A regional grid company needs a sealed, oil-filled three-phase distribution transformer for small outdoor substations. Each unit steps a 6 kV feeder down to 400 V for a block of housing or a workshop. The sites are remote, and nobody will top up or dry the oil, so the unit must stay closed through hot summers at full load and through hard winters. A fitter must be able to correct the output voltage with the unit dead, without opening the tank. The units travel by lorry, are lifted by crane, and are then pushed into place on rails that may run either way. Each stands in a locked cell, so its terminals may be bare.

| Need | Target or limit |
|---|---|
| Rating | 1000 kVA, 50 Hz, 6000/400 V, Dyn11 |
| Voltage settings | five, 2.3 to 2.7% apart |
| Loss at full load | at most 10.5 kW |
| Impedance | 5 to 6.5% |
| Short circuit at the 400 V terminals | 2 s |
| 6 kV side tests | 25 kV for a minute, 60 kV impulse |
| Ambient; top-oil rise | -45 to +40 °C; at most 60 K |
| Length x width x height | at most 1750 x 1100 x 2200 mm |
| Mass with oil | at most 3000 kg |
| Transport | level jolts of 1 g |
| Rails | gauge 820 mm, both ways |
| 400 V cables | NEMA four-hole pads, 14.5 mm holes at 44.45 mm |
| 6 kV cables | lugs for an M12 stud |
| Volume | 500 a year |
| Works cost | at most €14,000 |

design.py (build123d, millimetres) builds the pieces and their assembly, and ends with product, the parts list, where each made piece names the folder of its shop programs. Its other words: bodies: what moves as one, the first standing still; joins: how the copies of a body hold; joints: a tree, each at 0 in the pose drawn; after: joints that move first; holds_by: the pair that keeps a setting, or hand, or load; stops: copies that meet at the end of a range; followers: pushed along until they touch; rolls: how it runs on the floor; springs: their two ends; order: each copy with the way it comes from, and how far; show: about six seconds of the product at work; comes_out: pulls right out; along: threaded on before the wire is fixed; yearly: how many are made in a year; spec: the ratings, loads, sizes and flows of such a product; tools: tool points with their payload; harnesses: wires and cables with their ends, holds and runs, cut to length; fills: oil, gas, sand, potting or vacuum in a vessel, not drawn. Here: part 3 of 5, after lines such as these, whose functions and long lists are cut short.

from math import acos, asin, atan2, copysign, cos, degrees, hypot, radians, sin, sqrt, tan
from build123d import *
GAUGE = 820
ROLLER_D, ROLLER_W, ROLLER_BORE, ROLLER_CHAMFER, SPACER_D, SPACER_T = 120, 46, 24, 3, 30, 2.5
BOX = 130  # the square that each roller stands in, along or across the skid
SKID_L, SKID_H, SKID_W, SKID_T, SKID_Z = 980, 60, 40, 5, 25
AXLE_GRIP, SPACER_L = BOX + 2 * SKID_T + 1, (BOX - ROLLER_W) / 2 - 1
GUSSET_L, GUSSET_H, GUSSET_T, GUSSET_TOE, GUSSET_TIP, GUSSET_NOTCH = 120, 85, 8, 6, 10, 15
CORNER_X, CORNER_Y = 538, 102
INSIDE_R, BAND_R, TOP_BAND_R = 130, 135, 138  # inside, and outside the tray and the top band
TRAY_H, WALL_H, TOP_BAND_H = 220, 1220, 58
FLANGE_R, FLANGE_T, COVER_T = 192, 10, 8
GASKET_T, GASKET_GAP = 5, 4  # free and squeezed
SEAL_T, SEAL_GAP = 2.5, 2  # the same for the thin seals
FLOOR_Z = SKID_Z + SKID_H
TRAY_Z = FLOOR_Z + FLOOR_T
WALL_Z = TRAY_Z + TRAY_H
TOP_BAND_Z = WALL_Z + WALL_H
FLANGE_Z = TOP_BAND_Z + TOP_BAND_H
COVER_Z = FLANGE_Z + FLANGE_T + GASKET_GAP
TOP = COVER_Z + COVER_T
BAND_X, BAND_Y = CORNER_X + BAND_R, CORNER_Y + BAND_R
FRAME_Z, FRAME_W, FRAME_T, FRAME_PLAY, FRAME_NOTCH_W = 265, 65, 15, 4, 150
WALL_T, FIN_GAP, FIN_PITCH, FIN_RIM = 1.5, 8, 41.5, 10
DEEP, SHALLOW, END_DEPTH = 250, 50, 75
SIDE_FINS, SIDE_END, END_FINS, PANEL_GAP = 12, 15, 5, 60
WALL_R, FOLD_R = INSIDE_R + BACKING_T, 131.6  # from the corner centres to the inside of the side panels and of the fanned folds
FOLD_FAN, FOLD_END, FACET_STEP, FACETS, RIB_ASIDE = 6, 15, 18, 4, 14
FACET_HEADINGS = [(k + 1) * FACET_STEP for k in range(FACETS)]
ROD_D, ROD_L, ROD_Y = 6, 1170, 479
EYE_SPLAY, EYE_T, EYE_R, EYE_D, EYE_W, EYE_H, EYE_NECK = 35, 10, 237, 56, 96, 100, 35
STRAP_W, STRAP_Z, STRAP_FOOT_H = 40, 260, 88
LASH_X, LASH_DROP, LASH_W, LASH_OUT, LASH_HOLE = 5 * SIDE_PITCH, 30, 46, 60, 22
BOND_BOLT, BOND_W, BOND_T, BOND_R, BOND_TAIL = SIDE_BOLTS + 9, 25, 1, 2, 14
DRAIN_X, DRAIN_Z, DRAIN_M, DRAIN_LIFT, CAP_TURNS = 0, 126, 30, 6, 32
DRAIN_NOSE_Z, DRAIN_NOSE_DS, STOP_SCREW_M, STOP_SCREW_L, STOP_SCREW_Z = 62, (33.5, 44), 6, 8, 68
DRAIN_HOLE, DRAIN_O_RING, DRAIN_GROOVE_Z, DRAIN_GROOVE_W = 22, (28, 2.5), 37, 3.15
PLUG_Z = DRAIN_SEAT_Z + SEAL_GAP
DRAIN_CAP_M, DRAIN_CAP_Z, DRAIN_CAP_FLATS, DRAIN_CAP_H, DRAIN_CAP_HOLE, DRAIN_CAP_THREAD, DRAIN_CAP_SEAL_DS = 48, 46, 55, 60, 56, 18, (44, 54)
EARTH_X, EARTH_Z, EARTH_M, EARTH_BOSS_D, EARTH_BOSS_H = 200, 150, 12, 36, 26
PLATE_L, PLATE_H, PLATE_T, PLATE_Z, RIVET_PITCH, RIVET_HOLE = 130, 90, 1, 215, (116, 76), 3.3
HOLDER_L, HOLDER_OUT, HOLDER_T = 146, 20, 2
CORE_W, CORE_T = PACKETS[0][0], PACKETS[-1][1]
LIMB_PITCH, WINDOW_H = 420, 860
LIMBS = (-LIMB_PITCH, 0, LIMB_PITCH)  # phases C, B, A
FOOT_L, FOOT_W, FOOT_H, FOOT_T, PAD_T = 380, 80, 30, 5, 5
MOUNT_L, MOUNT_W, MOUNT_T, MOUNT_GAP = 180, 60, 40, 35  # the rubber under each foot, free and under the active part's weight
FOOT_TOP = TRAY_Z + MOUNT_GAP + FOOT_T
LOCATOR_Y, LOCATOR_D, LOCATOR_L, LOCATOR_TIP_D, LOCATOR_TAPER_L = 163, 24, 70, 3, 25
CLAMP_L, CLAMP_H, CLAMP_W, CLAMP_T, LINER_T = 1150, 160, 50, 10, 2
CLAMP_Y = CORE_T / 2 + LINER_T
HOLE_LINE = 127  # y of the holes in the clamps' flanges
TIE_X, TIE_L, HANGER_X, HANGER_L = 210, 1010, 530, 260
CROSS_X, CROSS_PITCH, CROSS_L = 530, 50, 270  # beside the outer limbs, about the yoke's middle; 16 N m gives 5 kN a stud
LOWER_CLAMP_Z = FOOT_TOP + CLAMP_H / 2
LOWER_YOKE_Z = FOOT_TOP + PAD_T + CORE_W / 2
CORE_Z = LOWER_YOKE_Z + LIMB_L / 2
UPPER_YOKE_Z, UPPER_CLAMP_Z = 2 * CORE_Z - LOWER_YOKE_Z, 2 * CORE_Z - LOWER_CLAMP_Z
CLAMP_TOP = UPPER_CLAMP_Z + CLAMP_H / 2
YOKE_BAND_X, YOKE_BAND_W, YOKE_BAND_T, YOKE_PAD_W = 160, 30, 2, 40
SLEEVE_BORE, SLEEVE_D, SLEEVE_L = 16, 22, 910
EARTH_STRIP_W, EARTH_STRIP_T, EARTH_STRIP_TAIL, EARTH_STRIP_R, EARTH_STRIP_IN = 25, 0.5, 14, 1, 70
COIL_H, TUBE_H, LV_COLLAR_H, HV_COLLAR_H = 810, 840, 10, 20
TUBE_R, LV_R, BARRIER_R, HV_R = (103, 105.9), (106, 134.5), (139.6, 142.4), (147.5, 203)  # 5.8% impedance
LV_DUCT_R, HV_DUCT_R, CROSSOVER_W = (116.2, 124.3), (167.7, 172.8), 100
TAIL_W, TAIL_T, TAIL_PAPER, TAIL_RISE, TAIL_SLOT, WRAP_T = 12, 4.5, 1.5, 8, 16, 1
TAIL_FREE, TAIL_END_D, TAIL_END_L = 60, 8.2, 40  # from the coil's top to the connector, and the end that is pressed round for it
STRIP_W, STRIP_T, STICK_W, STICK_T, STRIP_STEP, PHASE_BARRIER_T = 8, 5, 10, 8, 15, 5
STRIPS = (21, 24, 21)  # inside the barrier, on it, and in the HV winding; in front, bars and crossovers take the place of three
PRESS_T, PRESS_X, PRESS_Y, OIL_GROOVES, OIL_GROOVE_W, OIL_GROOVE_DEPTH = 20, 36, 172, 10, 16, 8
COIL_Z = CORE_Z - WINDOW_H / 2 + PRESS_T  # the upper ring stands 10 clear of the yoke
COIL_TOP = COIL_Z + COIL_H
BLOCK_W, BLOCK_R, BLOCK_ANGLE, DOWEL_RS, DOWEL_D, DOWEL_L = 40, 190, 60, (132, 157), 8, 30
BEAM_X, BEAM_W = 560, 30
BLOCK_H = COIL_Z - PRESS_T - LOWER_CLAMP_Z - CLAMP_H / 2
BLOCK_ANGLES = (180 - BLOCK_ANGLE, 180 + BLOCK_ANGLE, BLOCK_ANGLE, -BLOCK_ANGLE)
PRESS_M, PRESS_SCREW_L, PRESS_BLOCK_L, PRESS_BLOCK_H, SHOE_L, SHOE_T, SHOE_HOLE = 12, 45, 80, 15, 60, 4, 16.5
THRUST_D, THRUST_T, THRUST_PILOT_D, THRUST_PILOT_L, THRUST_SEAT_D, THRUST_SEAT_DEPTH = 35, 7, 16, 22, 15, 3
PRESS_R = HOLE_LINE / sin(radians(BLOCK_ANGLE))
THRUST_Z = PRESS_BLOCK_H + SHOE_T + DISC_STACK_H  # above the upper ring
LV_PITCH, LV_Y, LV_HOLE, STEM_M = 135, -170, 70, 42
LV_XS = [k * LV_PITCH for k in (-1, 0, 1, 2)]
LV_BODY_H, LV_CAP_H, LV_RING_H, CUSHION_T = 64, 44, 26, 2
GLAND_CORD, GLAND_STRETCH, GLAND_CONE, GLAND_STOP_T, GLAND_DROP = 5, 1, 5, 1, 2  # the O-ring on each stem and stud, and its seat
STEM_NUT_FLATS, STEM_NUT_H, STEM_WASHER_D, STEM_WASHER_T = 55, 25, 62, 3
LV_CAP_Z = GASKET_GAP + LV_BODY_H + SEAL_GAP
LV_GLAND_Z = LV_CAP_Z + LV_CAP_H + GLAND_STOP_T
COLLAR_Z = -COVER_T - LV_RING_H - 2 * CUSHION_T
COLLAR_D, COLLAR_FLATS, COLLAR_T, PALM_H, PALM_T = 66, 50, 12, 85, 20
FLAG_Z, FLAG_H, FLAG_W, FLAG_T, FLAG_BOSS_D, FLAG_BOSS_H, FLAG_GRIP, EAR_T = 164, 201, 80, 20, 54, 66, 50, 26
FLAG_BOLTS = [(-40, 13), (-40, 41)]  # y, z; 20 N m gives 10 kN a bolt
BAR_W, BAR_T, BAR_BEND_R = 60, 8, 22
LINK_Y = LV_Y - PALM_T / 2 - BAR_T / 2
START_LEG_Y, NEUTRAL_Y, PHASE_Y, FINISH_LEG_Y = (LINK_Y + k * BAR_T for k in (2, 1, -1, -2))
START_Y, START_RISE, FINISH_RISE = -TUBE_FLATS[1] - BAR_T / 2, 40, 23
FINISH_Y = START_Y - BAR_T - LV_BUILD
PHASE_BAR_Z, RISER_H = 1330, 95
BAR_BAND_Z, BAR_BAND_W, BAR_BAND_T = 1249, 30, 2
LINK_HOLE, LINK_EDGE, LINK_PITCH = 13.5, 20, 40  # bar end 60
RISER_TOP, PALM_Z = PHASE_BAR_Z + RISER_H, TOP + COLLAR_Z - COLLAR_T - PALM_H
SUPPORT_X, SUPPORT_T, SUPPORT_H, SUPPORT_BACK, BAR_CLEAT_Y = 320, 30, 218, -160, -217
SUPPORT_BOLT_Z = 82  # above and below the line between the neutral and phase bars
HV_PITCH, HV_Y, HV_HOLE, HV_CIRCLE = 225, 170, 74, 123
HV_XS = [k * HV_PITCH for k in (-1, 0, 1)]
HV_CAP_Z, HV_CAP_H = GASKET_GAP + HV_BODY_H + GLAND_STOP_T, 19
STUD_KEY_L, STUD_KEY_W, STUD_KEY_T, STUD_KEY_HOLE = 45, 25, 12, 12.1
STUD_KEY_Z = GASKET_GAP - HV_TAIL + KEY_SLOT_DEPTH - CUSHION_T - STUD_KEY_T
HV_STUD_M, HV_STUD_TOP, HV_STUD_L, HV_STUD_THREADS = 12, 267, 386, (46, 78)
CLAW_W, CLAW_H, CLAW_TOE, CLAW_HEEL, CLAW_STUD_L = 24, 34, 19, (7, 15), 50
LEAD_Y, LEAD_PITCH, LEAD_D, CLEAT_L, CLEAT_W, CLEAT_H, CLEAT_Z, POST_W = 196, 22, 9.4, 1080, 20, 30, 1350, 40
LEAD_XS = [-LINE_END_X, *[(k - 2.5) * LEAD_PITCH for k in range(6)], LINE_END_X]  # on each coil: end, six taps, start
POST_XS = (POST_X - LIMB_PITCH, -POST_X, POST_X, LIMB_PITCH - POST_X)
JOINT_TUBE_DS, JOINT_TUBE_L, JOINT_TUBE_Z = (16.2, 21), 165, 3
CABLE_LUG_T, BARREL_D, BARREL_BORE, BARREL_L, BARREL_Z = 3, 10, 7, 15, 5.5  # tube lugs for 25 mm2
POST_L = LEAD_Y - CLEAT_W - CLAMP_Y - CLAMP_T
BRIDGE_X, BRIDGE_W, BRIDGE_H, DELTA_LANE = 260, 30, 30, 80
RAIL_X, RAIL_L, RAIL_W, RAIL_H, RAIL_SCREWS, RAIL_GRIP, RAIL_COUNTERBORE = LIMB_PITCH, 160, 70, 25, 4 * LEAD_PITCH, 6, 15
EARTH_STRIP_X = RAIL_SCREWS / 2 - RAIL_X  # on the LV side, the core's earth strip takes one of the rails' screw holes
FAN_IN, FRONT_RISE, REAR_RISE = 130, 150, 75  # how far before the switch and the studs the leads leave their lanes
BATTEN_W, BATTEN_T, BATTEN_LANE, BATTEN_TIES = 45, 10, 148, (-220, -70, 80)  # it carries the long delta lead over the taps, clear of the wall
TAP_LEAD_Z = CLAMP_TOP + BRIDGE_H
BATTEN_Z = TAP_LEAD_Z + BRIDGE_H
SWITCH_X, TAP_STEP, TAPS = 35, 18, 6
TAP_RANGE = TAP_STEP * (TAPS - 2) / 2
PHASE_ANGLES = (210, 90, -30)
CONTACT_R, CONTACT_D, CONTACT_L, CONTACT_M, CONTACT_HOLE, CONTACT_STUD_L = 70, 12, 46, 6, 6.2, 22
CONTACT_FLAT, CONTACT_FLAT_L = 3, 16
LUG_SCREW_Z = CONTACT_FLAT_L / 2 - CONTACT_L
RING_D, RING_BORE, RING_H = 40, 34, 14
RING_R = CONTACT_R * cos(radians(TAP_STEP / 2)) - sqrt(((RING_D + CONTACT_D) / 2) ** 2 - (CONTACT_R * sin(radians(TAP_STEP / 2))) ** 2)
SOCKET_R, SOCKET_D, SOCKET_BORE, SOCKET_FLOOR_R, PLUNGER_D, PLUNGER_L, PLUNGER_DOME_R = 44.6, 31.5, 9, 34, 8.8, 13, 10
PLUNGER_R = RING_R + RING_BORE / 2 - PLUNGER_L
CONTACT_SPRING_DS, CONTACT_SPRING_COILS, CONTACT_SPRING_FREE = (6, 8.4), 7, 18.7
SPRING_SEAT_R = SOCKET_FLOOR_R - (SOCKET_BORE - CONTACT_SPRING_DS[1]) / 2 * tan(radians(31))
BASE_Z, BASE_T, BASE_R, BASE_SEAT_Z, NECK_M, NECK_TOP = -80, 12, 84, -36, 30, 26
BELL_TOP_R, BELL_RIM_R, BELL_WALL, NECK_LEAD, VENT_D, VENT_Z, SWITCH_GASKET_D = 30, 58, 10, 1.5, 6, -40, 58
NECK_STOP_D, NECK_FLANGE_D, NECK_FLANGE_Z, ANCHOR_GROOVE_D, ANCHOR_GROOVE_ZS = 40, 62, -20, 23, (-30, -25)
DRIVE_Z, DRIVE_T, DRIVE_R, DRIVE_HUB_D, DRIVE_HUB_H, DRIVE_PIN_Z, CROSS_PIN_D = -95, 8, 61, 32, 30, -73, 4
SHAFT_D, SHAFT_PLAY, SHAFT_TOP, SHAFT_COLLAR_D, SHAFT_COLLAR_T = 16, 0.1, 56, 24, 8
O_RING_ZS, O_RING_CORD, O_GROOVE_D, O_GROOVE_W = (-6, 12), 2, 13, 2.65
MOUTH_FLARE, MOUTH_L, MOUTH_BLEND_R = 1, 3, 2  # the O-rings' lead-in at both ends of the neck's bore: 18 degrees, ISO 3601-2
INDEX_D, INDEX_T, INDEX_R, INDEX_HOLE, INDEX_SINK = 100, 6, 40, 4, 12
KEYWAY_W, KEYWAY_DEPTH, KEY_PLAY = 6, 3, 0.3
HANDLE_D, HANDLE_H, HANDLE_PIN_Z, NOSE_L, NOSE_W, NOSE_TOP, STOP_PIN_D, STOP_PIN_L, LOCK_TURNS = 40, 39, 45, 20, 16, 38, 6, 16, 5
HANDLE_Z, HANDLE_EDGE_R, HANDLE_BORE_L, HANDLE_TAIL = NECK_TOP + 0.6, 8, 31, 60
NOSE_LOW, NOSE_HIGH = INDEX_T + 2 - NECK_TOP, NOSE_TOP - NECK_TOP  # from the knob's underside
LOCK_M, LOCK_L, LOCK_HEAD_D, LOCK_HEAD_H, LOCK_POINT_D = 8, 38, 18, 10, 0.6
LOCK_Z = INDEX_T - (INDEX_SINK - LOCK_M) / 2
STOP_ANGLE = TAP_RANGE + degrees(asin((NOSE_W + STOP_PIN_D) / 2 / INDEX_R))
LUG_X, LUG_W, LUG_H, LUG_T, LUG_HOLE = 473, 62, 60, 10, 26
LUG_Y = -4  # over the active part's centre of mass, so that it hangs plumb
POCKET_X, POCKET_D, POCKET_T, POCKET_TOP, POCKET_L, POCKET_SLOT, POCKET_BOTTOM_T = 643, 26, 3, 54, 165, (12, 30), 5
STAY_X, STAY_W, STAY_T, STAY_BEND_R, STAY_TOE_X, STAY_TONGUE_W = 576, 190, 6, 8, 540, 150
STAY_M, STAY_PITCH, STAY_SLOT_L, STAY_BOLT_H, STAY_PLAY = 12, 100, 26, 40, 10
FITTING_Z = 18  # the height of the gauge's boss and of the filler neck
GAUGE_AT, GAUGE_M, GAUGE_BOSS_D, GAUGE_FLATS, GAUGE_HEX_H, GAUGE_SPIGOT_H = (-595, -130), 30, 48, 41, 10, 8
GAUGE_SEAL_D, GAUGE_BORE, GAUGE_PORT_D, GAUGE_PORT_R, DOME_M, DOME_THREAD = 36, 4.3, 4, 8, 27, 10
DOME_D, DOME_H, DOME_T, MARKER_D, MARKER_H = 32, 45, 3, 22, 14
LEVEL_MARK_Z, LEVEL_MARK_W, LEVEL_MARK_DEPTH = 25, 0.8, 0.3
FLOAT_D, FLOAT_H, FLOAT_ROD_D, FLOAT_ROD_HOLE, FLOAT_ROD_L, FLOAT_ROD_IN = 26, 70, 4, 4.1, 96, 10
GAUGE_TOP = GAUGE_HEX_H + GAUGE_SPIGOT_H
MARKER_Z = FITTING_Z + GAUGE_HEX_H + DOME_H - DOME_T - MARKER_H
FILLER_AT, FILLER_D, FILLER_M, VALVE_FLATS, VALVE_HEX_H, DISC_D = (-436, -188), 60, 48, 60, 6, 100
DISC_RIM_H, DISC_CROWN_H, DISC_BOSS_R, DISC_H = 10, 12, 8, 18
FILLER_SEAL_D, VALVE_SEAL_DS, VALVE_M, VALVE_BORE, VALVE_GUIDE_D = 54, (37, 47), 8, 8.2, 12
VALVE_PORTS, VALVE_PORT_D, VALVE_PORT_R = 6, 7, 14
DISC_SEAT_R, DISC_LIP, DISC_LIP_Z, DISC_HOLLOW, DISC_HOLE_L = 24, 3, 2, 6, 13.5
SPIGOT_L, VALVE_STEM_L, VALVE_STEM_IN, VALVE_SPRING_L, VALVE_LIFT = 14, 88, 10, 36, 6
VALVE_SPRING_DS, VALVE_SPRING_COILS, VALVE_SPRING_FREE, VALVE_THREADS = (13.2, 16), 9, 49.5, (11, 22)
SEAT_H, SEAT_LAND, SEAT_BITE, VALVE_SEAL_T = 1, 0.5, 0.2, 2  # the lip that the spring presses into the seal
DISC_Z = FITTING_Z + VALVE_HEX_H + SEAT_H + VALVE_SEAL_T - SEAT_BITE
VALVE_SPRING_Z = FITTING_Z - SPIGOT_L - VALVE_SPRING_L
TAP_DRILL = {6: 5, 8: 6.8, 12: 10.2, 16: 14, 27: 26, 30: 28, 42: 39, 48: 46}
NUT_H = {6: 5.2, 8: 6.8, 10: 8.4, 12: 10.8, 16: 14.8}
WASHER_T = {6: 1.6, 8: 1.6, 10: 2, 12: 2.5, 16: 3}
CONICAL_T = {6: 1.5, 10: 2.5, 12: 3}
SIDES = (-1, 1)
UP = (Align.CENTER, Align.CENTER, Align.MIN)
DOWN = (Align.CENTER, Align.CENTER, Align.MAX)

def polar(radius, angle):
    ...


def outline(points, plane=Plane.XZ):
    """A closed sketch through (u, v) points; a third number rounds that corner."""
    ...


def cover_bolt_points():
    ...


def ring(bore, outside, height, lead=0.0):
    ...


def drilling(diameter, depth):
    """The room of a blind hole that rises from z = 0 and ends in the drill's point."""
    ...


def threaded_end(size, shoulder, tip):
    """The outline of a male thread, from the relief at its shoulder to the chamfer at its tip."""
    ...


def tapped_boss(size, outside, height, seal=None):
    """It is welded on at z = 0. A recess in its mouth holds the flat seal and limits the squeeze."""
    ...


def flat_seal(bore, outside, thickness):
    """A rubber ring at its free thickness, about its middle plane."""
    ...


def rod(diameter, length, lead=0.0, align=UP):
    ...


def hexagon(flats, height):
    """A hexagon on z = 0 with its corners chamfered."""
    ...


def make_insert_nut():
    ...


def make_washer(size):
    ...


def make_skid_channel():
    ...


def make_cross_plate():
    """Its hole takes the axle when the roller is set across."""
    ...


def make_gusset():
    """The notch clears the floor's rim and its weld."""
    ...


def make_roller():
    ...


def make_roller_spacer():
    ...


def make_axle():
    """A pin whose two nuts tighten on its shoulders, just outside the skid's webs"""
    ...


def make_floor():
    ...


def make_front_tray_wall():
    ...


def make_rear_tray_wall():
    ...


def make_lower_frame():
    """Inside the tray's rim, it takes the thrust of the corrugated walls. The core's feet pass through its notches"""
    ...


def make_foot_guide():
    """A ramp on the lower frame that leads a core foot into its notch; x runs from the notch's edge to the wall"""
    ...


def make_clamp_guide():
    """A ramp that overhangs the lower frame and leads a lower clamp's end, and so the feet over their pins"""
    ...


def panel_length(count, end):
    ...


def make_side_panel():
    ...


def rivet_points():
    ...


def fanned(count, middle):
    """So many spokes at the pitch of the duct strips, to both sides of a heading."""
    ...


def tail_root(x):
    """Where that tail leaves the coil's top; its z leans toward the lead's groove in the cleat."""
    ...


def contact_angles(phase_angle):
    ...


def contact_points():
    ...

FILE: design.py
def make_switch_neck():
    """A brass insert that passes the cover and bears the shaft. Its step lands on the cover once the gasket is squeezed by a fifth.

    The upper keyway sets the contacts true to the index ring; the lower one and the groove anchor it in the resin"""
    r, bore, lead, shoulder, (low, high) = NECK_M / 2, SHAFT_D / 2, NECK_LEAD, -COVER_T - GASKET_GAP, ANCHOR_GROOVE_ZS
    neck = [(r - lead, NECK_TOP), (r, NECK_TOP - lead), (r, -COVER_T)]
    flange = [(NECK_STOP_D / 2, -COVER_T), (NECK_STOP_D / 2, shoulder), (NECK_FLANGE_D / 2, shoulder), (NECK_FLANGE_D / 2, NECK_FLANGE_Z)]
    anchor = [(r, NECK_FLANGE_Z), (r, high), (ANCHOR_GROOVE_D / 2, high), (ANCHOR_GROOVE_D / 2, low), (r, low), (r, BASE_SEAT_Z)]
    lower_mouth = [(bore + MOUTH_FLARE, BASE_SEAT_Z), (bore, BASE_SEAT_Z + MOUTH_L, MOUTH_BLEND_R)]
    upper_mouth = [(bore, NECK_TOP - MOUTH_L, MOUTH_BLEND_R), (bore + MOUTH_FLARE, NECK_TOP)]
    with BuildPart() as part:
        revolve(outline([*neck, *flange, *anchor, *lower_mouth, *upper_mouth]), Axis.Z)
        with BuildSketch(Plane.YZ.offset(-r)):
            SlotCenterPoint((0, NECK_TOP), (0, -1), KEYWAY_W)
            SlotCenterPoint((0, BASE_SEAT_Z), (0, low), KEYWAY_W)
        extrude(amount=KEYWAY_DEPTH, mode=Mode.SUBTRACT)
    return part.part


def switch_bell():
    """A bell of resin, cast round the neck's anchor"""
    rim = BASE_Z + BASE_T
    outside = [(BELL_TOP_R - 1, NECK_FLANGE_Z), (BELL_TOP_R, BASE_SEAT_Z, 5), (BELL_RIM_R, rim, 3), (BASE_R, rim, 3), (BASE_R, BASE_Z)]
    inside = [(BELL_RIM_R - BELL_WALL + 2, BASE_Z), (BELL_RIM_R - BELL_WALL, rim, 5), (BELL_TOP_R - BELL_WALL, BASE_SEAT_Z, 3)]
    with BuildPart() as part:
        revolve(outline([*outside, *inside, (ANCHOR_GROOVE_D / 2 - 1, BASE_SEAT_Z), (ANCHOR_GROOVE_D / 2 - 1, NECK_FLANGE_Z)]), Axis.Z)
        add(make_switch_neck(), mode=Mode.SUBTRACT)
    return part.part


def make_switch_base():
    """A hole under its roof lets the air out as the oil rises."""
    with BuildPart() as part:
        add(switch_bell())
        with Locations(*contact_points()):
            Hole(CONTACT_HOLE / 2)
        with Locations(Location((-BELL_TOP_R, 0, VENT_Z), (0, 90, 0))):
            Hole(VENT_D / 2, 1.5 * BELL_WALL)
    return part.part


def make_switch_gasket():
    return flat_seal(NECK_STOP_D, SWITCH_GASKET_D, GASKET_T)


def contact_pin():
    with BuildPart() as part:
        Cylinder(CONTACT_D / 2, CONTACT_L, align=DOWN)
        chamfer(part.edges().sort_by(Axis.Z)[0], 1)
        Cylinder(CONTACT_M / 2, CONTACT_STUD_L, align=UP)
        chamfer(part.edges().sort_by(Axis.Z)[-1], 0.7)
    return part.part


def make_fixed_contact():
    """The tap lead's crimped lug is screwed to the flat at its lower end, whose shoulder keeps it from turning"""
    with BuildPart() as part:
        add(contact_pin())
        with Locations((CONTACT_FLAT, 0, LUG_SCREW_Z)):
            Box(CONTACT_D, CONTACT_D, CONTACT_FLAT_L, align=(Align.MIN, Align.CENTER, Align.CENTER), mode=Mode.SUBTRACT)
        with Locations(Plane.YZ), Locations((0, LUG_SCREW_Z)):
            Hole(CONTACT_M / 2)
    return part.part


def make_switch_shaft():
    """z = 0 is the top of its collar"""
    bottom = DRIVE_Z - DRIVE_T
    with BuildPart() as part:
        with Locations((0, 0, bottom - BASE_SEAT_Z)):
            add(rod(SHAFT_D - SHAFT_PLAY, SHAFT_TOP - bottom, 1))
        Cylinder(SHAFT_COLLAR_D / 2, SHAFT_COLLAR_T, align=DOWN)
        with Locations(*[(0, 0, z - BASE_SEAT_Z) for z in O_RING_ZS]):
            add(flat_seal(O_GROOVE_D, SHAFT_COLLAR_D, O_GROOVE_W), mode=Mode.SUBTRACT)
        with Locations(Plane.XZ), Locations((0, HANDLE_PIN_Z - BASE_SEAT_Z), (0, DRIVE_PIN_Z - BASE_SEAT_Z)):
            Hole(CROSS_PIN_D / 2)
    return part.part


def make_drive_plate():
    """Each round socket stands inside a contact ring and drives it along, so that the sprung pin in its bore takes no side load"""
    with BuildPart() as part:
        Cylinder(DRIVE_R, DRIVE_T, align=DOWN)
        Cylinder(DRIVE_HUB_D / 2, DRIVE_HUB_H, align=UP)
        with PolarLocations(SOCKET_R, 3, PHASE_ANGLES[0]):
            Cylinder(SOCKET_D / 2, RING_H, align=UP, rotation=(0, 0, 180))
            with Locations(Location((SOCKET_D / 2, 0, RING_H / 2), (0, -90, 0))):
                add(drilling(SOCKET_BORE, SOCKET_R + SOCKET_D / 2 - SOCKET_FLOOR_R), mode=Mode.SUBTRACT)
        Hole(SHAFT_D / 2)
        with Locations(Plane.XZ), Locations((0, DRIVE_PIN_Z - DRIVE_Z)):
            Hole(CROSS_PIN_D / 2)
    return part.part


def make_contact_ring():
    return ring(RING_BORE, RING_D, RING_H, 0.5)


def make_contact_plunger():
    """Its dome bears inside the ring on its own axis, so that both contacts are pressed alike"""
    with BuildPart() as part:
        Cylinder(PLUNGER_D / 2, PLUNGER_L, align=UP)
        with Locations((0, 0, PLUNGER_L - PLUNGER_DOME_R)):
            Sphere(PLUNGER_DOME_R, mode=Mode.INTERSECT)
    return part.part


def make_contact_spring():
    return ring(*CONTACT_SPRING_DS, PLUNGER_R - SPRING_SEAT_R)  # 24 N as fitted


def make_index_ring():
    """A countersink for each tap position, rim to rim; two holes for the stop pins, and a tongue for the keyway in the switch's neck."""
    with BuildPart() as part:
        add(ring(NECK_M + 0.5, INDEX_D, INDEX_T))
        with Locations((-NECK_M / 2, 0)):
            Box(2 * (KEYWAY_DEPTH - KEY_PLAY), KEYWAY_W - KEY_PLAY, INDEX_T, align=UP)
        with Locations((0, 0, INDEX_T)), PolarLocations(INDEX_R, TAPS - 1, -TAP_RANGE, 2 * TAP_RANGE, endpoint=True):
            CounterSinkHole(INDEX_HOLE / 2, INDEX_SINK / 2, counter_sink_angle=90)
        with Locations(*[polar(INDEX_R, s * STOP_ANGLE) for s in SIDES]):
            Hole(STOP_PIN_D / 2)
    return part.part


def handle_outline():
    with BuildSketch() as sketch:
        Circle(HANDLE_D / 2)
        with Locations((-HANDLE_TAIL, 0)):
            Rectangle(HANDLE_TAIL + INDEX_R + NOSE_L / 2, NOSE_W, align=(Align.MIN, Align.CENTER))
        fillet(sketch.vertices().filter_by_position(Axis.X, -HANDLE_D / 2, HANDLE_D / 2), 10)
        fillet(sketch.vertices().group_by(Axis.X)[0], 6)
    return sketch.sketch


def make_tap_handle():
    """A knob with a bar for the whole hand; its nose reaches down over the nut to the index ring."""
    with BuildPart() as part:
        revolve(outline([(0, 0), (HANDLE_D / 2, 0), (HANDLE_D / 2, HANDLE_H, HANDLE_EDGE_R), (0, HANDLE_H)]), Axis.Z)
        extrude(handle_outline(), NOSE_HIGH)  # nose and tail
        with Locations((INDEX_R, 0)):
            Box(NOSE_L, NOSE_W, -NOSE_LOW, align=DOWN)
            Hole(LOCK_M / 2)
        Hole(SHAFT_D / 2, HANDLE_BORE_L)
        with Locations(Plane.XZ), Locations((0, HANDLE_PIN_Z - HANDLE_Z)):
            Hole(CROSS_PIN_D / 2)
    return part.part


def make_lock_screw():
    """A knurled screw: its cone, from z = 0 down, draws the handle to the nearest tap and seats only there"""
    top, r, point = LOCK_L + LOCK_HEAD_H, LOCK_HEAD_D / 2, (LOCK_POINT_D - LOCK_M) / 2
    head = [(0, top), (r - 1, top), (r, top - 1), (r, LOCK_L + 1), (r - 1, LOCK_L)]
    tip = [(LOCK_M / 2, 0), (LOCK_POINT_D / 2, point), (0, point)]
    with BuildPart() as part:
        revolve(outline([*head, *threaded_end(LOCK_M, LOCK_L, 0)[:3], *tip]), Axis.Z)
    return part.part


# ======== Oil gauge

def make_gauge_boss():
    return tapped_boss(GAUGE_M, GAUGE_BOSS_D, FITTING_Z, GAUGE_SEAL_D)


def make_gauge_seal():
    return flat_seal(GAUGE_M, GAUGE_SEAL_D, SEAL_T)


def make_gauge_body():
    with BuildPart() as part:
        revolve(outline([(0, 0), *threaded_end(GAUGE_M, 0, -SPIGOT_L), (0, -SPIGOT_L)]), Axis.Z)
        add(hexagon(GAUGE_FLATS, GAUGE_HEX_H))
        revolve(outline([(0, GAUGE_HEX_H), *threaded_end(DOME_M, GAUGE_HEX_H, GAUGE_TOP), (0, GAUGE_TOP)]), Axis.Z)
        Hole(GAUGE_BORE / 2)
        with PolarLocations(GAUGE_PORT_R, 2, 90):
            Hole(GAUGE_PORT_D / 2)  # these let oil into the dome
    return part.part


def make_gauge_dome():
    """Dark-tinted and translucent: the marker shows above the engraved ring while the tank is full."""
    r, bore = DOME_D / 2, DOME_D / 2 - DOME_T
    with BuildPart() as part:
        revolve(outline([(bore, 0), (r, 0), (r, DOME_H, 3), (0, DOME_H), (0, DOME_H - DOME_T), (bore, DOME_H - DOME_T)]), Axis.Z)
        Hole(DOME_M / 2, DOME_THREAD)
        with Locations((0, 0, LEVEL_MARK_Z)):
            add(flat_seal(DOME_D - 2 * LEVEL_MARK_DEPTH, 2 * DOME_D, LEVEL_MARK_W), mode=Mode.SUBTRACT)
    return part.part


def make_level_marker():
    with BuildPart() as part:
        Cylinder(MARKER_D / 2, MARKER_H, align=UP)
        add(drilling(FLOAT_ROD_HOLE, FLOAT_ROD_IN), mode=Mode.SUBTRACT)
    return part.part


def make_float_rod():
    return rod(FLOAT_ROD_D, FLOAT_ROD_L, align=DOWN)


def make_float():
    with BuildPart() as part:
        Cylinder(FLOAT_D / 2, FLOAT_H, align=DOWN)
        fillet(part.edges().filter_by(GeomType.CIRCLE), 4)
        Hole(FLOAT_ROD_HOLE / 2, FLOAT_ROD_IN)
    return part.part


# ======== Filler with relief valve

def make_filler_neck():
    return tapped_boss(FILLER_M, FILLER_D, FITTING_Z, FILLER_SEAL_D)


def make_filler_seal():
    return flat_seal(FILLER_M, FILLER_SEAL_D, SEAL_T)


def make_valve_body():
    r, land, top = sum(VALVE_SEAL_DS) / 4, SEAT_LAND / 2, VALVE_HEX_H + SEAT_H
    with BuildPart() as part:
        revolve(outline([(0, 0), *threaded_end(FILLER_M, 0, -SPIGOT_L), (0, -SPIGOT_L)]), Axis.Z)
        add(hexagon(VALVE_FLATS, VALVE_HEX_H))
        revolve(outline([(r - land - SEAT_H, VALVE_HEX_H), (r + land + SEAT_H, VALVE_HEX_H), (r + land, top), (r - land, top)]), Axis.Z)  # seat
        Cylinder(VALVE_GUIDE_D / 2, SPIGOT_L + VALVE_SPRING_L - VALVE_LIFT, align=DOWN)  # stem guide and lift stop
        Hole(VALVE_BORE / 2)
        with PolarLocations(VALVE_PORT_R, VALVE_PORTS, 180 / VALVE_PORTS):
            Hole(VALVE_PORT_D / 2)  # ports
    return part.part

def make_valve_disc():
    """Its wide rim sheds rain and turns escaping oil downward."""
    r, lip = DISC_D / 2, DISC_D / 2 - DISC_LIP
    with BuildPart() as part:
        revolve(outline([(0, 0), (DISC_SEAT_R, 0), (DISC_SEAT_R, DISC_HOLLOW), (lip, DISC_HOLLOW), (lip, DISC_LIP_Z), (r, DISC_LIP_Z),
                         (r, DISC_RIM_H, 3), (DISC_BOSS_R, DISC_CROWN_H, 1), (DISC_BOSS_R, DISC_H, 2), (0, DISC_H)]), Axis.Z)
        Hole(VALVE_M / 2, VALVE_THREADS[0])
        add(drilling(TAP_DRILL[VALVE_M], DISC_HOLE_L), mode=Mode.SUBTRACT)
    return part.part


def make_valve_seal():
    return flat_seal(*VALVE_SEAL_DS, VALVE_SEAL_T)  # 30 Shore A


def make_valve_stem():
    return rod(VALVE_M, VALVE_STEM_L, 0.8, DOWN)  # threaded at both ends


def make_valve_spring():
    return ring(*VALVE_SPRING_DS, VALVE_SPRING_L)  # 19 N as fitted; the nuts set it to open at 0.15 bar, before the fins can yield


# ======== Where the copies stand

X, Y, Z = Vector(1, 0, 0), Vector(0, 1, 0), Vector(0, 0, 1)
FLIP = Rot(180, 0, 0)
CORNERS = [(sx, sy) for sy in SIDES for sx in SIDES]


def facing(at, way):
    """A place whose z points along a level way, with its y upward."""
    return Plane(at, x_dir=Z.cross(way), z_dir=way).location


def lifted(places, *heights):
    return [place * Pos(0, 0, z) for place in places for z in heights]


def turned_to(side):
    return Rot(0, 0, 90 - 90 * side)


def corner(sx, sy, angle, z):
    """At a corner centre, with x along the radius that lies angle off the tank's length."""
    heading = sy * (angle if sx > 0 else 180 - angle)
    return Pos(sx * CORNER_X, sy * CORNER_Y, z) * Rot(0, 0, heading)


def bolted(name, size, seats, washer_t=None):
    """Bolts with a washer at each end and a nut; a seat is the face under the head's washer, and the grip."""
    t = washer_t or WASHER_T[size]
    return {f"{name} bolt": [place * Pos(0, 0, t) for place, grip in seats],
            f"{name} washer": [place for place, grip in seats] + [place * Pos(0, 0, -grip - t) for place, grip in seats],
            f"{name} nut": [place * Pos(0, 0, -grip - t) * FLIP for place, grip in seats]}


roller_points = [(sx * GAUGE / 2, sy * GAUGE / 2, ROLLER_D / 2) for sx in SIDES for sy in SIDES]
axles = [facing(at, X) for at in roller_points]
axle_ends = [facing(at, X * s) for at in roller_points for s in SIDES]
drain = facing((DRAIN_X, BAND_Y, DRAIN_Z), Y)
plug = drain * Pos(0, 0, PLUG_Z)
earth = facing((EARTH_X, BAND_Y, EARTH_Z), Y)
holder = facing((-BAND_X - HOLDER_OUT, 0, PLATE_Z), -X)
side_panels = [Pos(sx * (PANEL_GAP + panel_length(SIDE_FINS, SIDE_END)) / 2, sy * (CORNER_Y + WALL_R), WALL_Z) * turned_to(sy) for sx, sy in CORNERS]
end_panels = [Pos(s * CORNER_X, 0, WALL_Z) * turned_to(s) for s in SIDES]
PLACES = {
    "Skid channel": [Pos(sx * GAUGE / 2 + s * BOX / 2, 0, SKID_Z + SKID_H / 2) * turned_to(s) for sx in SIDES for s in SIDES],
    "Cross plate": [facing((x, y + s * BOX / 2, SKID_Z + SKID_H / 2), Y * s) for x, y, z in roller_points for s in SIDES],
    "Gusset": [Pos(sx * (GAUGE - BOX - SKID_W + GUSSET_T) / 2, sy * BAND_Y, FLOOR_Z) * Rot(0, 0, 90 * sy) for sx, sy in CORNERS],
    "Roller": axles,
    "Roller spacer": lifted(axle_ends, ROLLER_W / 2 + 0.5),
    "Axle": axles,
    "Axle washer": lifted(axle_ends, AXLE_GRIP / 2),
    "Axle nut": lifted(axle_ends, AXLE_GRIP / 2 + WASHER_T[16]),
    "Floor": [Pos(0, 0, FLOOR_Z)],
    "Front tray wall": [Pos(0, 0, TRAY_Z) * turned_to(-1)],
    "Rear tray wall": [Pos(0, 0, TRAY_Z)],
    "Lower frame": [Pos(0, 0, FRAME_Z)],
    "Foot guide": [Pos(sx * LIMB_PITCH, sy * (FOOT_L / 2 + FRAME_PLAY), FRAME_Z + FRAME_T) * Rot(0, 0, 90 * sy) for sx, sy in CORNERS],
    "Clamp guide": [Pos(sx * (CLAMP_L / 2 + FRAME_PLAY), sy * (CLAMP_Y + CLAMP_T / 2), FRAME_Z + FRAME_T) * turned_to(sx) for sx, sy in CORNERS],
    "Side panel": side_panels,
    "End panel": end_panels,
    "Side backing": lifted(side_panels, 0, WALL_H - FIN_RIM),
    "End rib": [panel * Pos(WALL_R + END_DEPTH / 2, 0, FIN_RIM) * place for panel in end_panels for place in GridLocations(0, FIN_PITCH, 1, END_FINS)],
    "Deep fold": [corner(sx, sy, 90 - FOLD_FAN, WALL_Z) * Pos(FOLD_R, 0, 0) * Rot(0, 0, -90) for sx, sy in CORNERS],
    "Corner rib": [corner(sx, sy, heading, WALL_Z + FIN_RIM) * Pos(WALL_R + SHALLOW / 2, -sx * sy * RIB_ASIDE)
                   for sx in SIDES for sy in SIDES for heading in FACET_HEADINGS],
    "Seam strip": [facing((0, s * (CORNER_Y + WALL_R), WALL_Z + WALL_H / 2), Y * -s) for s in SIDES],
    "Fin rod": [facing((-ROD_L / 2, s * ROD_Y, z), X) for z in (WALL_Z + FIN_RIM - ROD_D / 2, TOP_BAND_Z - FIN_RIM + ROD_D / 2) for s in SIDES],
    "Top band": [Pos(0, 0, TOP_BAND_Z) * turned_to(s) for s in SIDES],
    "Flange": [Pos(0, 0, FLANGE_Z)],
    "Gasket stop": [Pos(0, 0, COVER_Z - GASKET_GAP / 2) * turned_to(s) for s in SIDES],
    "Lifting eye": [corner(sx, sy, EYE_SPLAY, FLANGE_Z) for sx, sy in CORNERS],
    "Lifting strap": [corner(sx, sy, EYE_SPLAY, STRAP_Z) * Pos(EYE_R, 0, 0) for sx, sy in CORNERS],
    "Strap foot": [corner(sx, sy, EYE_SPLAY, STRAP_Z) for sx, sy in CORNERS],
    "Lashing lug": [Pos(sx * LASH_X, sy * (CORNER_Y + TOP_BAND_R), FLANGE_Z) * Rot(0, 0, 90 * sy) for sx, sy in CORNERS],
    "Locating pin": [Pos(sx * LIMB_PITCH, sy * LOCATOR_Y, TRAY_Z) for sx, sy in CORNERS],
    "Drain boss": [drain],
    "Drain seal": lifted([plug], -SEAL_T / 2),
    "Drain plug": [plug],
    "Drain O-ring": lifted([plug], DRAIN_GROOVE_Z),
    "Stop screw": [drain * facing((DRAIN_NOSE_DS[1] / 2 - 0.5, 0, STOP_SCREW_Z), X)],
    "Drain cap": lifted([drain], DRAIN_CAP_Z + SEAL_GAP),
    "Drain cap seal": lifted([drain], DRAIN_CAP_Z + SEAL_T / 2),
    "Earth boss": [earth],
    "Earth washer": lifted([earth], EARTH_BOSS_H, EARTH_BOSS_H + WASHER_T[EARTH_M]),
    "Earth bolt": lifted([earth], EARTH_BOSS_H + 2 * WASHER_T[EARTH_M]),
    "Plate holder": [holder],
    "Rating plate": [holder],
    "Plate rivet": [holder * Pos(x, y, PLATE_T) for x, y in rivet_points()],
}

coils = [Pos(x, 0, COIL_Z) for x in LIMBS]
ducts = [[spoke * Pos(r + STRIP_T / 2, 0) for spoke in fanned(count, 90)] for r, count in zip((LV_R[1], BARRIER_R[1], HV_DUCT_R[0]), STRIPS)]
coil_ends = [Pos(0, 0, COIL_Z - PRESS_T), Pos(0, 0, COIL_TOP + PRESS_T) * FLIP]
bar_bands = [Pos(x, (START_LEG_Y + FINISH_LEG_Y) / 2, BAR_BAND_Z) for x in LIMBS]
blocks = [Pos(x, 0, COIL_Z - PRESS_T - BLOCK_H) * Rot(0, 0, angle) for x in LIMBS for angle in BLOCK_ANGLES]
presses = [Pos(x, 0, COIL_TOP + PRESS_T) * Rot(0, 0, angle) * Pos(PRESS_R, 0) for x in LIMBS for angle in BLOCK_ANGLES]
tail_roots = [Pos(limb, 0, COIL_TOP) * tail_root(x) for limb in LIMBS for x in LEAD_XS]
beams = [Pos(s * BEAM_X, 0, COIL_Z - PRESS_T - BLOCK_H) * turned_to(s) for s in SIDES]
dowel_seats = [block * Pos(r, 0) for block in blocks for r in DOWEL_RS] + [beam * Pos(0, HOLE_LINE) for beam in beams]
cross_points = [(sx * CROSS_X, z + s * CROSS_PITCH / 2) for z in (LOWER_YOKE_Z, UPPER_YOKE_Z) for sx in SIDES for s in SIDES]
yoke_faces = [(Vector(0, s * CORE_T / 2, z), Y * -s) for z in (LOWER_YOKE_Z, UPPER_YOKE_Z) for s in SIDES]
cross_seats = [facing((x, s * (CLAMP_Y + CLAMP_T), z), Y * s) for s in SIDES for x, z in cross_points]
tie_reach = UPPER_CLAMP_Z - CLAMP_H / 2 + CLAMP_T - CORE_Z
ties = [Pos(sx * TIE_X, sy * HOLE_LINE, CORE_Z) for sx, sy in CORNERS]
tie_seats = [place * way * Pos(0, 0, tie_reach) for way in (FLIP, Rot()) for place in ties]
yokes = [Pos(0, 0, LOWER_YOKE_Z), Pos(0, 0, UPPER_YOKE_Z) * FLIP]
yoke_bands = [yoke * Pos(s * YOKE_BAND_X, 0) for yoke in yokes for s in SIDES]
hangers = [Pos(sx * HANGER_X, sy * HOLE_LINE, 0) for sx, sy in CORNERS]
hanger_seats = lifted(hangers, CLAMP_TOP + STAY_T) + [place * FLIP for place in lifted(hangers, CLAMP_TOP - CLAMP_T)]
core_earth = Pos(EARTH_STRIP_X, -HOLE_LINE, CLAMP_TOP)
rails = [Pos(s * RAIL_X, HOLE_LINE, CLAMP_TOP) for s in SIDES]
supports = [Pos(s * SUPPORT_X, 0, PHASE_BAR_Z) for s in SIDES]
support_seats, jaw_seats = ([place * facing((0, BAR_CLEAT_Y, s * SUPPORT_BOLT_Z), -Y) for place in supports] for s in SIDES)
posts = [facing((x, CLAMP_Y + CLAMP_T, CLEAT_Z), Y) for x in POST_XS]
bridge_seats = [Pos(sx * BRIDGE_X, sy * HOLE_LINE, BATTEN_Z + BATTEN_T * (sy > 0)) for sx, sy in CORNERS]
link_seats = [(facing((x, LINK_Y - BAR_T / 2, PALM_Z + LINK_EDGE + k * LINK_PITCH), -Y), BAR_T + PALM_T) for x in LV_XS for k in range(2)]
PLACES |= {
    "Outer limb": [Pos(s * LIMB_PITCH, 0, CORE_Z) * turned_to(s) for s in SIDES],
    "Middle limb": [Pos(0, 0, CORE_Z)],
    "Yoke": yokes,
    "Lower clamp": [Pos(0, s * CLAMP_Y, LOWER_CLAMP_Z) * turned_to(s) for s in SIDES],
    "Upper clamp": [Pos(0, s * CLAMP_Y, UPPER_CLAMP_Z) * turned_to(s) for s in SIDES],
    "Clamp liner": [facing((0, s * CORE_T / 2, z), Y * s) for z in (LOWER_CLAMP_Z, UPPER_CLAMP_Z) for s in SIDES],
    "Step strip": [Plane(at + X * sx * LIMB_PITCH / 2, Z * sz, inward).location for at, inward in yoke_faces for sx, sz in CORNERS],
    "Step block": [Plane(at + X * s * LIMB_PITCH, X * s, inward).location for at, inward in yoke_faces for s in SIDES],
    "Cross stud": [facing((x, CROSS_L / 2, z), Y) for x, z in cross_points],
    "Cross washer": cross_seats,
    "Cross nut": lifted(cross_seats, WASHER_T[16]),
    "Yoke pad": [band * way * Pos(0, 0, CORE_W / 2) for band in yoke_bands for way in (FLIP, Rot())],
    "Yoke band": [band * facing((0, 0, 0), X) for band in yoke_bands],
    "Tie sleeve": lifted(ties, -SLEEVE_L / 2),
    "Tie rod": lifted(ties, TIE_L / 2),
    "Tie washer": tie_seats,
    "Tie nut": lifted(tie_seats, WASHER_T[16]),
    "Core foot": [Pos(s * LIMB_PITCH, 0, FOOT_TOP) for s in SIDES],
    "Foot pad": [Pos(s * LIMB_PITCH, 0, FOOT_TOP) for s in SIDES],
    "Foot mount": [Pos(s * LIMB_PITCH, 0, TRAY_Z + MOUNT_GAP / 2) for s in SIDES],
    **bolted("Foot", 12, [(Pos(sx * LIMB_PITCH, sy * HOLE_LINE, FOOT_TOP + CLAMP_T), CLAMP_T + FOOT_T) for sx, sy in CORNERS]),
    "Earth strip": [core_earth],
    "Strip washer": lifted([core_earth], EARTH_STRIP_T),
    "Strip screw": lifted([core_earth], EARTH_STRIP_T + WASHER_T[8]),
    "Core tube": lifted(coils, (COIL_H - TUBE_H) / 2),
    "Core wedge": [Pos(x, 0, COIL_Z + COIL_H / 2) * place * Rot(90, 0, 0) for x in LIMBS for place in PolarLocations(0, 3, 0, 180, endpoint=True)],
    "LV winding": lifted(coils, LV_COLLAR_H),
    "LV collar": lifted(coils, 0, COIL_H - LV_COLLAR_H),
    "Barrier tube": coils,
    "HV winding": lifted(coils, HV_COLLAR_H),
    "HV lower collar": coils,
    "HV upper collar": lifted(coils, COIL_H - HV_COLLAR_H),
    "Coil wrap": lifted(coils, COIL_H / 2),
    "Lead connector": lifted(tail_roots, TAIL_FREE),
    "Joint tube": lifted(tail_roots, JOINT_TUBE_Z),
    "Duct stick": [coil * spoke * Pos(LV_DUCT_R[0] + STICK_T / 2, 0) for coil in coils for spoke in fanned(STRIPS[0], 90)],
    "Duct strip": [coil * place for coil in coils for duct in ducts for place in duct],
    "Pressure ring": [end * Pos(x, 0) * turned_to(s) for end in coil_ends for x in LIMBS for s in SIDES],
    "Coil block": blocks,
    "End beam": beams,
    "Block dowel": lifted(dowel_seats, -CLAMP_T),
    "Press block": presses,
    "Press shoe": lifted(presses, PRESS_BLOCK_H),
    "Disc springs": lifted(presses, PRESS_BLOCK_H + SHOE_T),
    "Thrust cap": lifted(presses, THRUST_Z),
    "Pressure screw": lifted(presses, THRUST_Z + THRUST_T - THRUST_SEAT_DEPTH + PRESS_SCREW_L),
    "Pressure nut": lifted(presses, CORE_Z + tie_reach - COIL_TOP - PRESS_T),
    "Phase barrier": [Pos(s * (HV_R[1] + WRAP_T + PHASE_BARRIER_T / 2), 0, CORE_Z) for s in SIDES],
    "Start bar": [coil * Pos(0, START_Y) for coil in coils],
    "Finish bar": [coil * Pos(0, FINISH_Y) for coil in coils],
    "Bar spacer": lifted(bar_bands, -BAR_BAND_W / 2),
    "Bar band": bar_bands,
    "Neutral bar": [facing((0, NEUTRAL_Y + BAR_T / 2, PHASE_BAR_Z - BAR_W / 2), -Y)],
    "Riser bar": [facing((x, y + BAR_T / 2, PHASE_BAR_Z + RISER_H / 2), -Y) for x, y in ((LV_XS[1], PHASE_Y), (LV_XS[3], NEUTRAL_Y))],
    "Phase bar": [Pos(s * LV_PITCH, PHASE_Y, PHASE_BAR_Z) * turned_to(s) for s in SIDES],
    "Stem link": [facing((x, LINK_Y, (RISER_TOP + PALM_Z) / 2), -Y) for x in LV_XS],
    **bolted("Link", 12, link_seats, CONICAL_T[12]),
    "Bar support": supports,
    "Bar cleat": supports,
    "Support washer": support_seats,
    "Support bolt": lifted(support_seats, WASHER_T[8]),
    **bolted("Jaw", 8, [(seat, SUPPORT_BACK - BAR_CLEAT_Y) for seat in jaw_seats]),
    "Lead rail": rails,
    "Rail screw": [rail * Pos(s * RAIL_SCREWS / 2, 0, RAIL_GRIP) for rail in rails for s in SIDES],
    "Cleat post": posts,
    "Lead cleat": [Pos(0, LEAD_Y, CLEAT_Z) * turned_to(s) for s in SIDES],
    "Cleat washer": lifted(posts, POST_L + 2 * CLEAT_W),
    "Cleat bolt": lifted(posts, POST_L + 2 * CLEAT_W + WASHER_T[8]),
    "Lead bridge": [Pos(s * BRIDGE_X, 0, TAP_LEAD_Z) * Rot(0, turn, 0) for turn in (0, 180) for s in SIDES],
    "Lead batten": [Pos(0, HOLE_LINE, BATTEN_Z)],
    "Bridge washer": bridge_seats,
    "Bridge bolt": lifted(bridge_seats, WASHER_T[8]),
    "Hanger": lifted(hangers, COVER_Z - 4),
    "Hanger washer": hanger_seats,
    "Hanger nut": lifted(hanger_seats, WASHER_T[16]),
    "Lock nut": lifted(cross_seats + tie_seats + hanger_seats, WASHER_T[16] + NUT_H[16]),
}

lv = [Pos(x, LV_Y, TOP) for x in LV_XS]
hv = [Pos(x, HV_Y, TOP) for x in HV_XS]
claws = [bushing * place for bushing in hv for place in PolarLocations(HV_CIRCLE / 2, 4)]
terminal_z = HV_CAP_Z + HV_CAP_H + NUT_H[12]  # the supply's lug goes between the two washers here
lug_stack = CABLE_LUG_T + WASHER_T[12] + NUT_H[12]
delta_turns = [[(LIMBS[k] + LEAD_XS[-1], LEAD_Y), end] for k, end in enumerate(  # where the two leads of each stud rise to its level
    [(LEAD_XS[0], LEAD_Y), (FRONT_RISE, DELTA_LANE), (HV_PITCH - REAR_RISE, BATTEN_LANE)])]
lug_zs = [STUD_KEY_Z, STUD_KEY_Z - lug_stack]  # their lugs lie under the key and under the first nut
delta_lugs = [Plane((x, HV_Y, TOP + z), x_dir=Vector(u - x, v - HV_Y).cross(Z), z_dir=-Z).location
              for x, turns in zip(HV_XS, delta_turns) for z, (u, v) in zip(lug_zs, turns)]
switch = Pos(SWITCH_X, 0, TOP)
contacts = [switch * Rot(0, 0, angle) * Pos(CONTACT_R, 0, BASE_Z) for phase in PHASE_ANGLES for angle in contact_angles(phase)]
lug_seats = [contact * facing((CONTACT_FLAT, 0, LUG_SCREW_Z), X) for contact in contacts]
spokes = [switch * Pos(0, 0, DRIVE_Z) * Rot(0, 0, angle) for angle in PHASE_ANGLES]
sockets = [spoke * facing((0, 0, RING_H / 2), X) for spoke in spokes]
gauge = Pos(*GAUGE_AT, TOP)
filler = Pos(*FILLER_AT, TOP)
valve_port = filler * Rot(0, 0, 180 / VALVE_PORTS)
cover_seats = [(Pos(x, y, TOP), TOP - FLANGE_Z) for x, y in cover_bolt_points()]
bond = Pos(*cover_bolt_points()[BOND_BOLT])
cover_seats[BOND_BOLT] = (bond * Pos(0, 0, TOP + BOND_T), TOP - FLANGE_Z + 2 * BOND_T)
PLACES |= {
    "Cover": [Pos(0, 0, COVER_Z)],
    "Bushing plate": [Pos(0, 0, COVER_Z)],
    "Cover gasket": [Pos(0, 0, COVER_Z - GASKET_GAP / 2)],
    "Bonding strap": lifted([bond], (TOP + FLANGE_Z) / 2),
    **bolted("Cover", 10, cover_seats),
    "Cover lug": [Pos(s * LUG_X, LUG_Y, TOP) for s in SIDES],
    "Cover rib": [Pos(s * LUG_X, 0, COVER_Z) for s in SIDES],
    "Cover stay": [Pos(0, 0, COVER_Z) * turned_to(s) for s in SIDES],
    "Stay bracket": [Pos(s * HANGER_X, 0, CLAMP_TOP) * turned_to(s) for s in SIDES],
    **bolted("Stay", STAY_M, [(facing((sx * STAY_X, sy * STAY_PITCH / 2, CLAMP_TOP + STAY_BOLT_H), X * sx), 2 * STAY_T) for sx, sy in CORNERS]),
    "Hanger boss": [place * FLIP for place in lifted(hangers, COVER_Z)],
    "Pocket bottom": [Pos(POCKET_X, 0, TOP + POCKET_TOP - POCKET_L)],
    "Thermometer pocket": [Pos(POCKET_X, 0, TOP + POCKET_TOP)],
    "Pocket stopper": [Pos(POCKET_X, 0, TOP + POCKET_TOP - POCKET_SLOT[1])],
    "LV gasket": lifted(lv, GASKET_GAP / 2),
    "LV insulator": lifted(lv, GASKET_GAP),
    "LV cap seal": lifted(lv, LV_CAP_Z - SEAL_GAP / 2),
    "LV cap": lifted(lv, LV_CAP_Z),
    "LV stem seal": lifted(lv, LV_GLAND_Z - GLAND_STOP_T - GLAND_DROP),
    "LV stop washer": lifted(lv, LV_GLAND_Z - GLAND_STOP_T),
    "Stem washer": lifted(lv, LV_GLAND_Z),
    "Stem nut": lifted(lv, LV_GLAND_Z + STEM_WASHER_T),
    "LV cushion": lifted(lv, -COVER_T - CUSHION_T),
    "Collar cushion": lifted(lv, COLLAR_Z),
    "LV inner ring": lifted(lv, COLLAR_Z + CUSHION_T),
    "LV stem": lifted(lv, COLLAR_Z),
    "Terminal flag": lifted(lv, FLAG_Z),
    **bolted("Flag", 10, [(flag * facing((-EAR_T / 2, y, z), -X), EAR_T) for flag in lifted(lv, FLAG_Z) for y, z in FLAG_BOLTS], CONICAL_T[10]),
    "HV gasket": lifted(hv, GASKET_GAP / 2),
    "HV insulator": lifted(hv, GASKET_GAP),
    "HV stud seal": lifted(hv, HV_CAP_Z - GLAND_DROP),
    "HV stop washer": lifted(hv, HV_CAP_Z - GLAND_STOP_T),
    "HV cap": lifted(hv, HV_CAP_Z),
    "HV stud": lifted(hv, HV_STUD_TOP - HV_STUD_L),
    "HV cushion": lifted(hv, STUD_KEY_Z + STUD_KEY_T),
    "Stud key": lifted(hv, STUD_KEY_Z),
    "Delta lug": delta_lugs,
    "Stud washer": lifted(hv, *[z - CABLE_LUG_T - WASHER_T[12] for z in lug_zs], terminal_z, terminal_z + WASHER_T[12]),
    "Stud nut": lifted(hv, *[z - lug_stack for z in lug_zs], lug_zs[1] - lug_stack - NUT_H[12],
                       terminal_z - NUT_H[12], *[terminal_z + 2 * WASHER_T[12] + k * NUT_H[12] for k in (0, 1)]),
    "Claw": claws,
    "Claw stud": claws,
    "Claw washer": lifted(claws, CLAW_H),
    "Claw nut": lifted(claws, CLAW_H + WASHER_T[10]),
    "Switch base": [switch],
    "Switch neck": [switch],
    "Switch gasket": lifted([switch], -COVER_T - GASKET_GAP / 2),
    "Switch nut": lifted([switch], INDEX_T),
    "Fixed contact": contacts,
    "Tap lug": lug_seats,
    "Lug washer": lifted(lug_seats, CABLE_LUG_T),
    "Lug screw": lifted(lug_seats, CABLE_LUG_T + CONICAL_T[6]),
    "Contact washer": lifted(contacts, BASE_T),
    "Contact nut": lifted(contacts, BASE_T + WASHER_T[6]),
    "Switch shaft": lifted([switch], BASE_SEAT_Z),
    "Shaft O-ring": lifted([switch], *O_RING_ZS),
    "Drive plate": lifted([switch], DRIVE_Z),
    "Cross pin": [switch * facing((0, -DRIVE_HUB_D / 2, z), Y) for z in (DRIVE_PIN_Z, HANDLE_PIN_Z)],
    "Contact ring": [spoke * Pos(RING_R, 0, 0.2) for spoke in spokes],
    "Contact plunger": lifted(sockets, PLUNGER_R),
    "Contact spring": lifted(sockets, SPRING_SEAT_R),
    "Index ring": [switch],
    "Stop pin": [switch * Pos(*polar(INDEX_R, s * STOP_ANGLE)) for s in SIDES],
    "Tap handle": lifted([switch], HANDLE_Z),
    "Lock screw": [switch * Pos(INDEX_R, 0, LOCK_Z)],
    "Gauge boss": [gauge],
    "Gauge seal": lifted([gauge], FITTING_Z - SEAL_GAP / 2),
    "Gauge body": lifted([gauge], FITTING_Z),
    "Gauge dome": lifted([gauge], FITTING_Z + GAUGE_HEX_H),
    "Level marker": lifted([gauge], MARKER_Z),
    "Float rod": lifted([gauge], MARKER_Z + FLOAT_ROD_IN),
    "Float": lifted([gauge], MARKER_Z + 2 * FLOAT_ROD_IN - FLOAT_ROD_L),
    "Filler neck": [filler],
    "Filler seal": lifted([filler], FITTING_Z - SEAL_GAP / 2),
    "Valve body": lifted([filler], FITTING_Z),
    "Valve seal": lifted([filler], DISC_Z - VALVE_SEAL_T / 2),
    "Valve disc": lifted([filler], DISC_Z),
    "Valve stem": lifted([filler], DISC_Z + VALVE_STEM_IN),
    "Valve spring": lifted([filler], VALVE_SPRING_Z),
    "Valve washer": lifted([filler], VALVE_SPRING_Z - WASHER_T[8]),
    "Valve nut": [filler * Pos(0, 0, VALVE_SPRING_Z - WASHER_T[8] - k * NUT_H[8]) * FLIP for k in range(2)],
}


def placed(piece, name):
    return [place * piece for place in PLACES[name]]


if __name__ == "__main__":
    assembly = Compound(children=[
        *placed(make_skid_channel(), "Skid channel"),  # Skid channel
        *placed(make_cross_plate(), "Cross plate"),  # Cross plate
        *placed(make_gusset(), "Gusset"),  # Gusset
        *placed(make_roller(), "Roller"),  # Roller
        *placed(make_roller_spacer(), "Roller spacer"),  # Roller spacer
        *placed(make_axle(), "Axle"),  # Axle
        *placed(make_washer(16), "Axle washer"),  # Axle washer
        *placed(make_insert_nut(), "Axle nut"),  # Axle nut
        *placed(make_floor(), "Floor"),  # Floor
        *placed(make_front_tray_wall(), "Front tray wall"),  # Front tray wall
        *placed(make_rear_tray_wall(), "Rear tray wall"),  # Rear tray wall
        *placed(make_lower_frame(), "Lower frame"),  # Lower frame
        *placed(make_foot_guide(), "Foot guide"),  # Foot guide
        *placed(make_clamp_guide(), "Clamp guide"),  # Clamp guide
        *placed(make_side_panel(), "Side panel"),  # Side panel
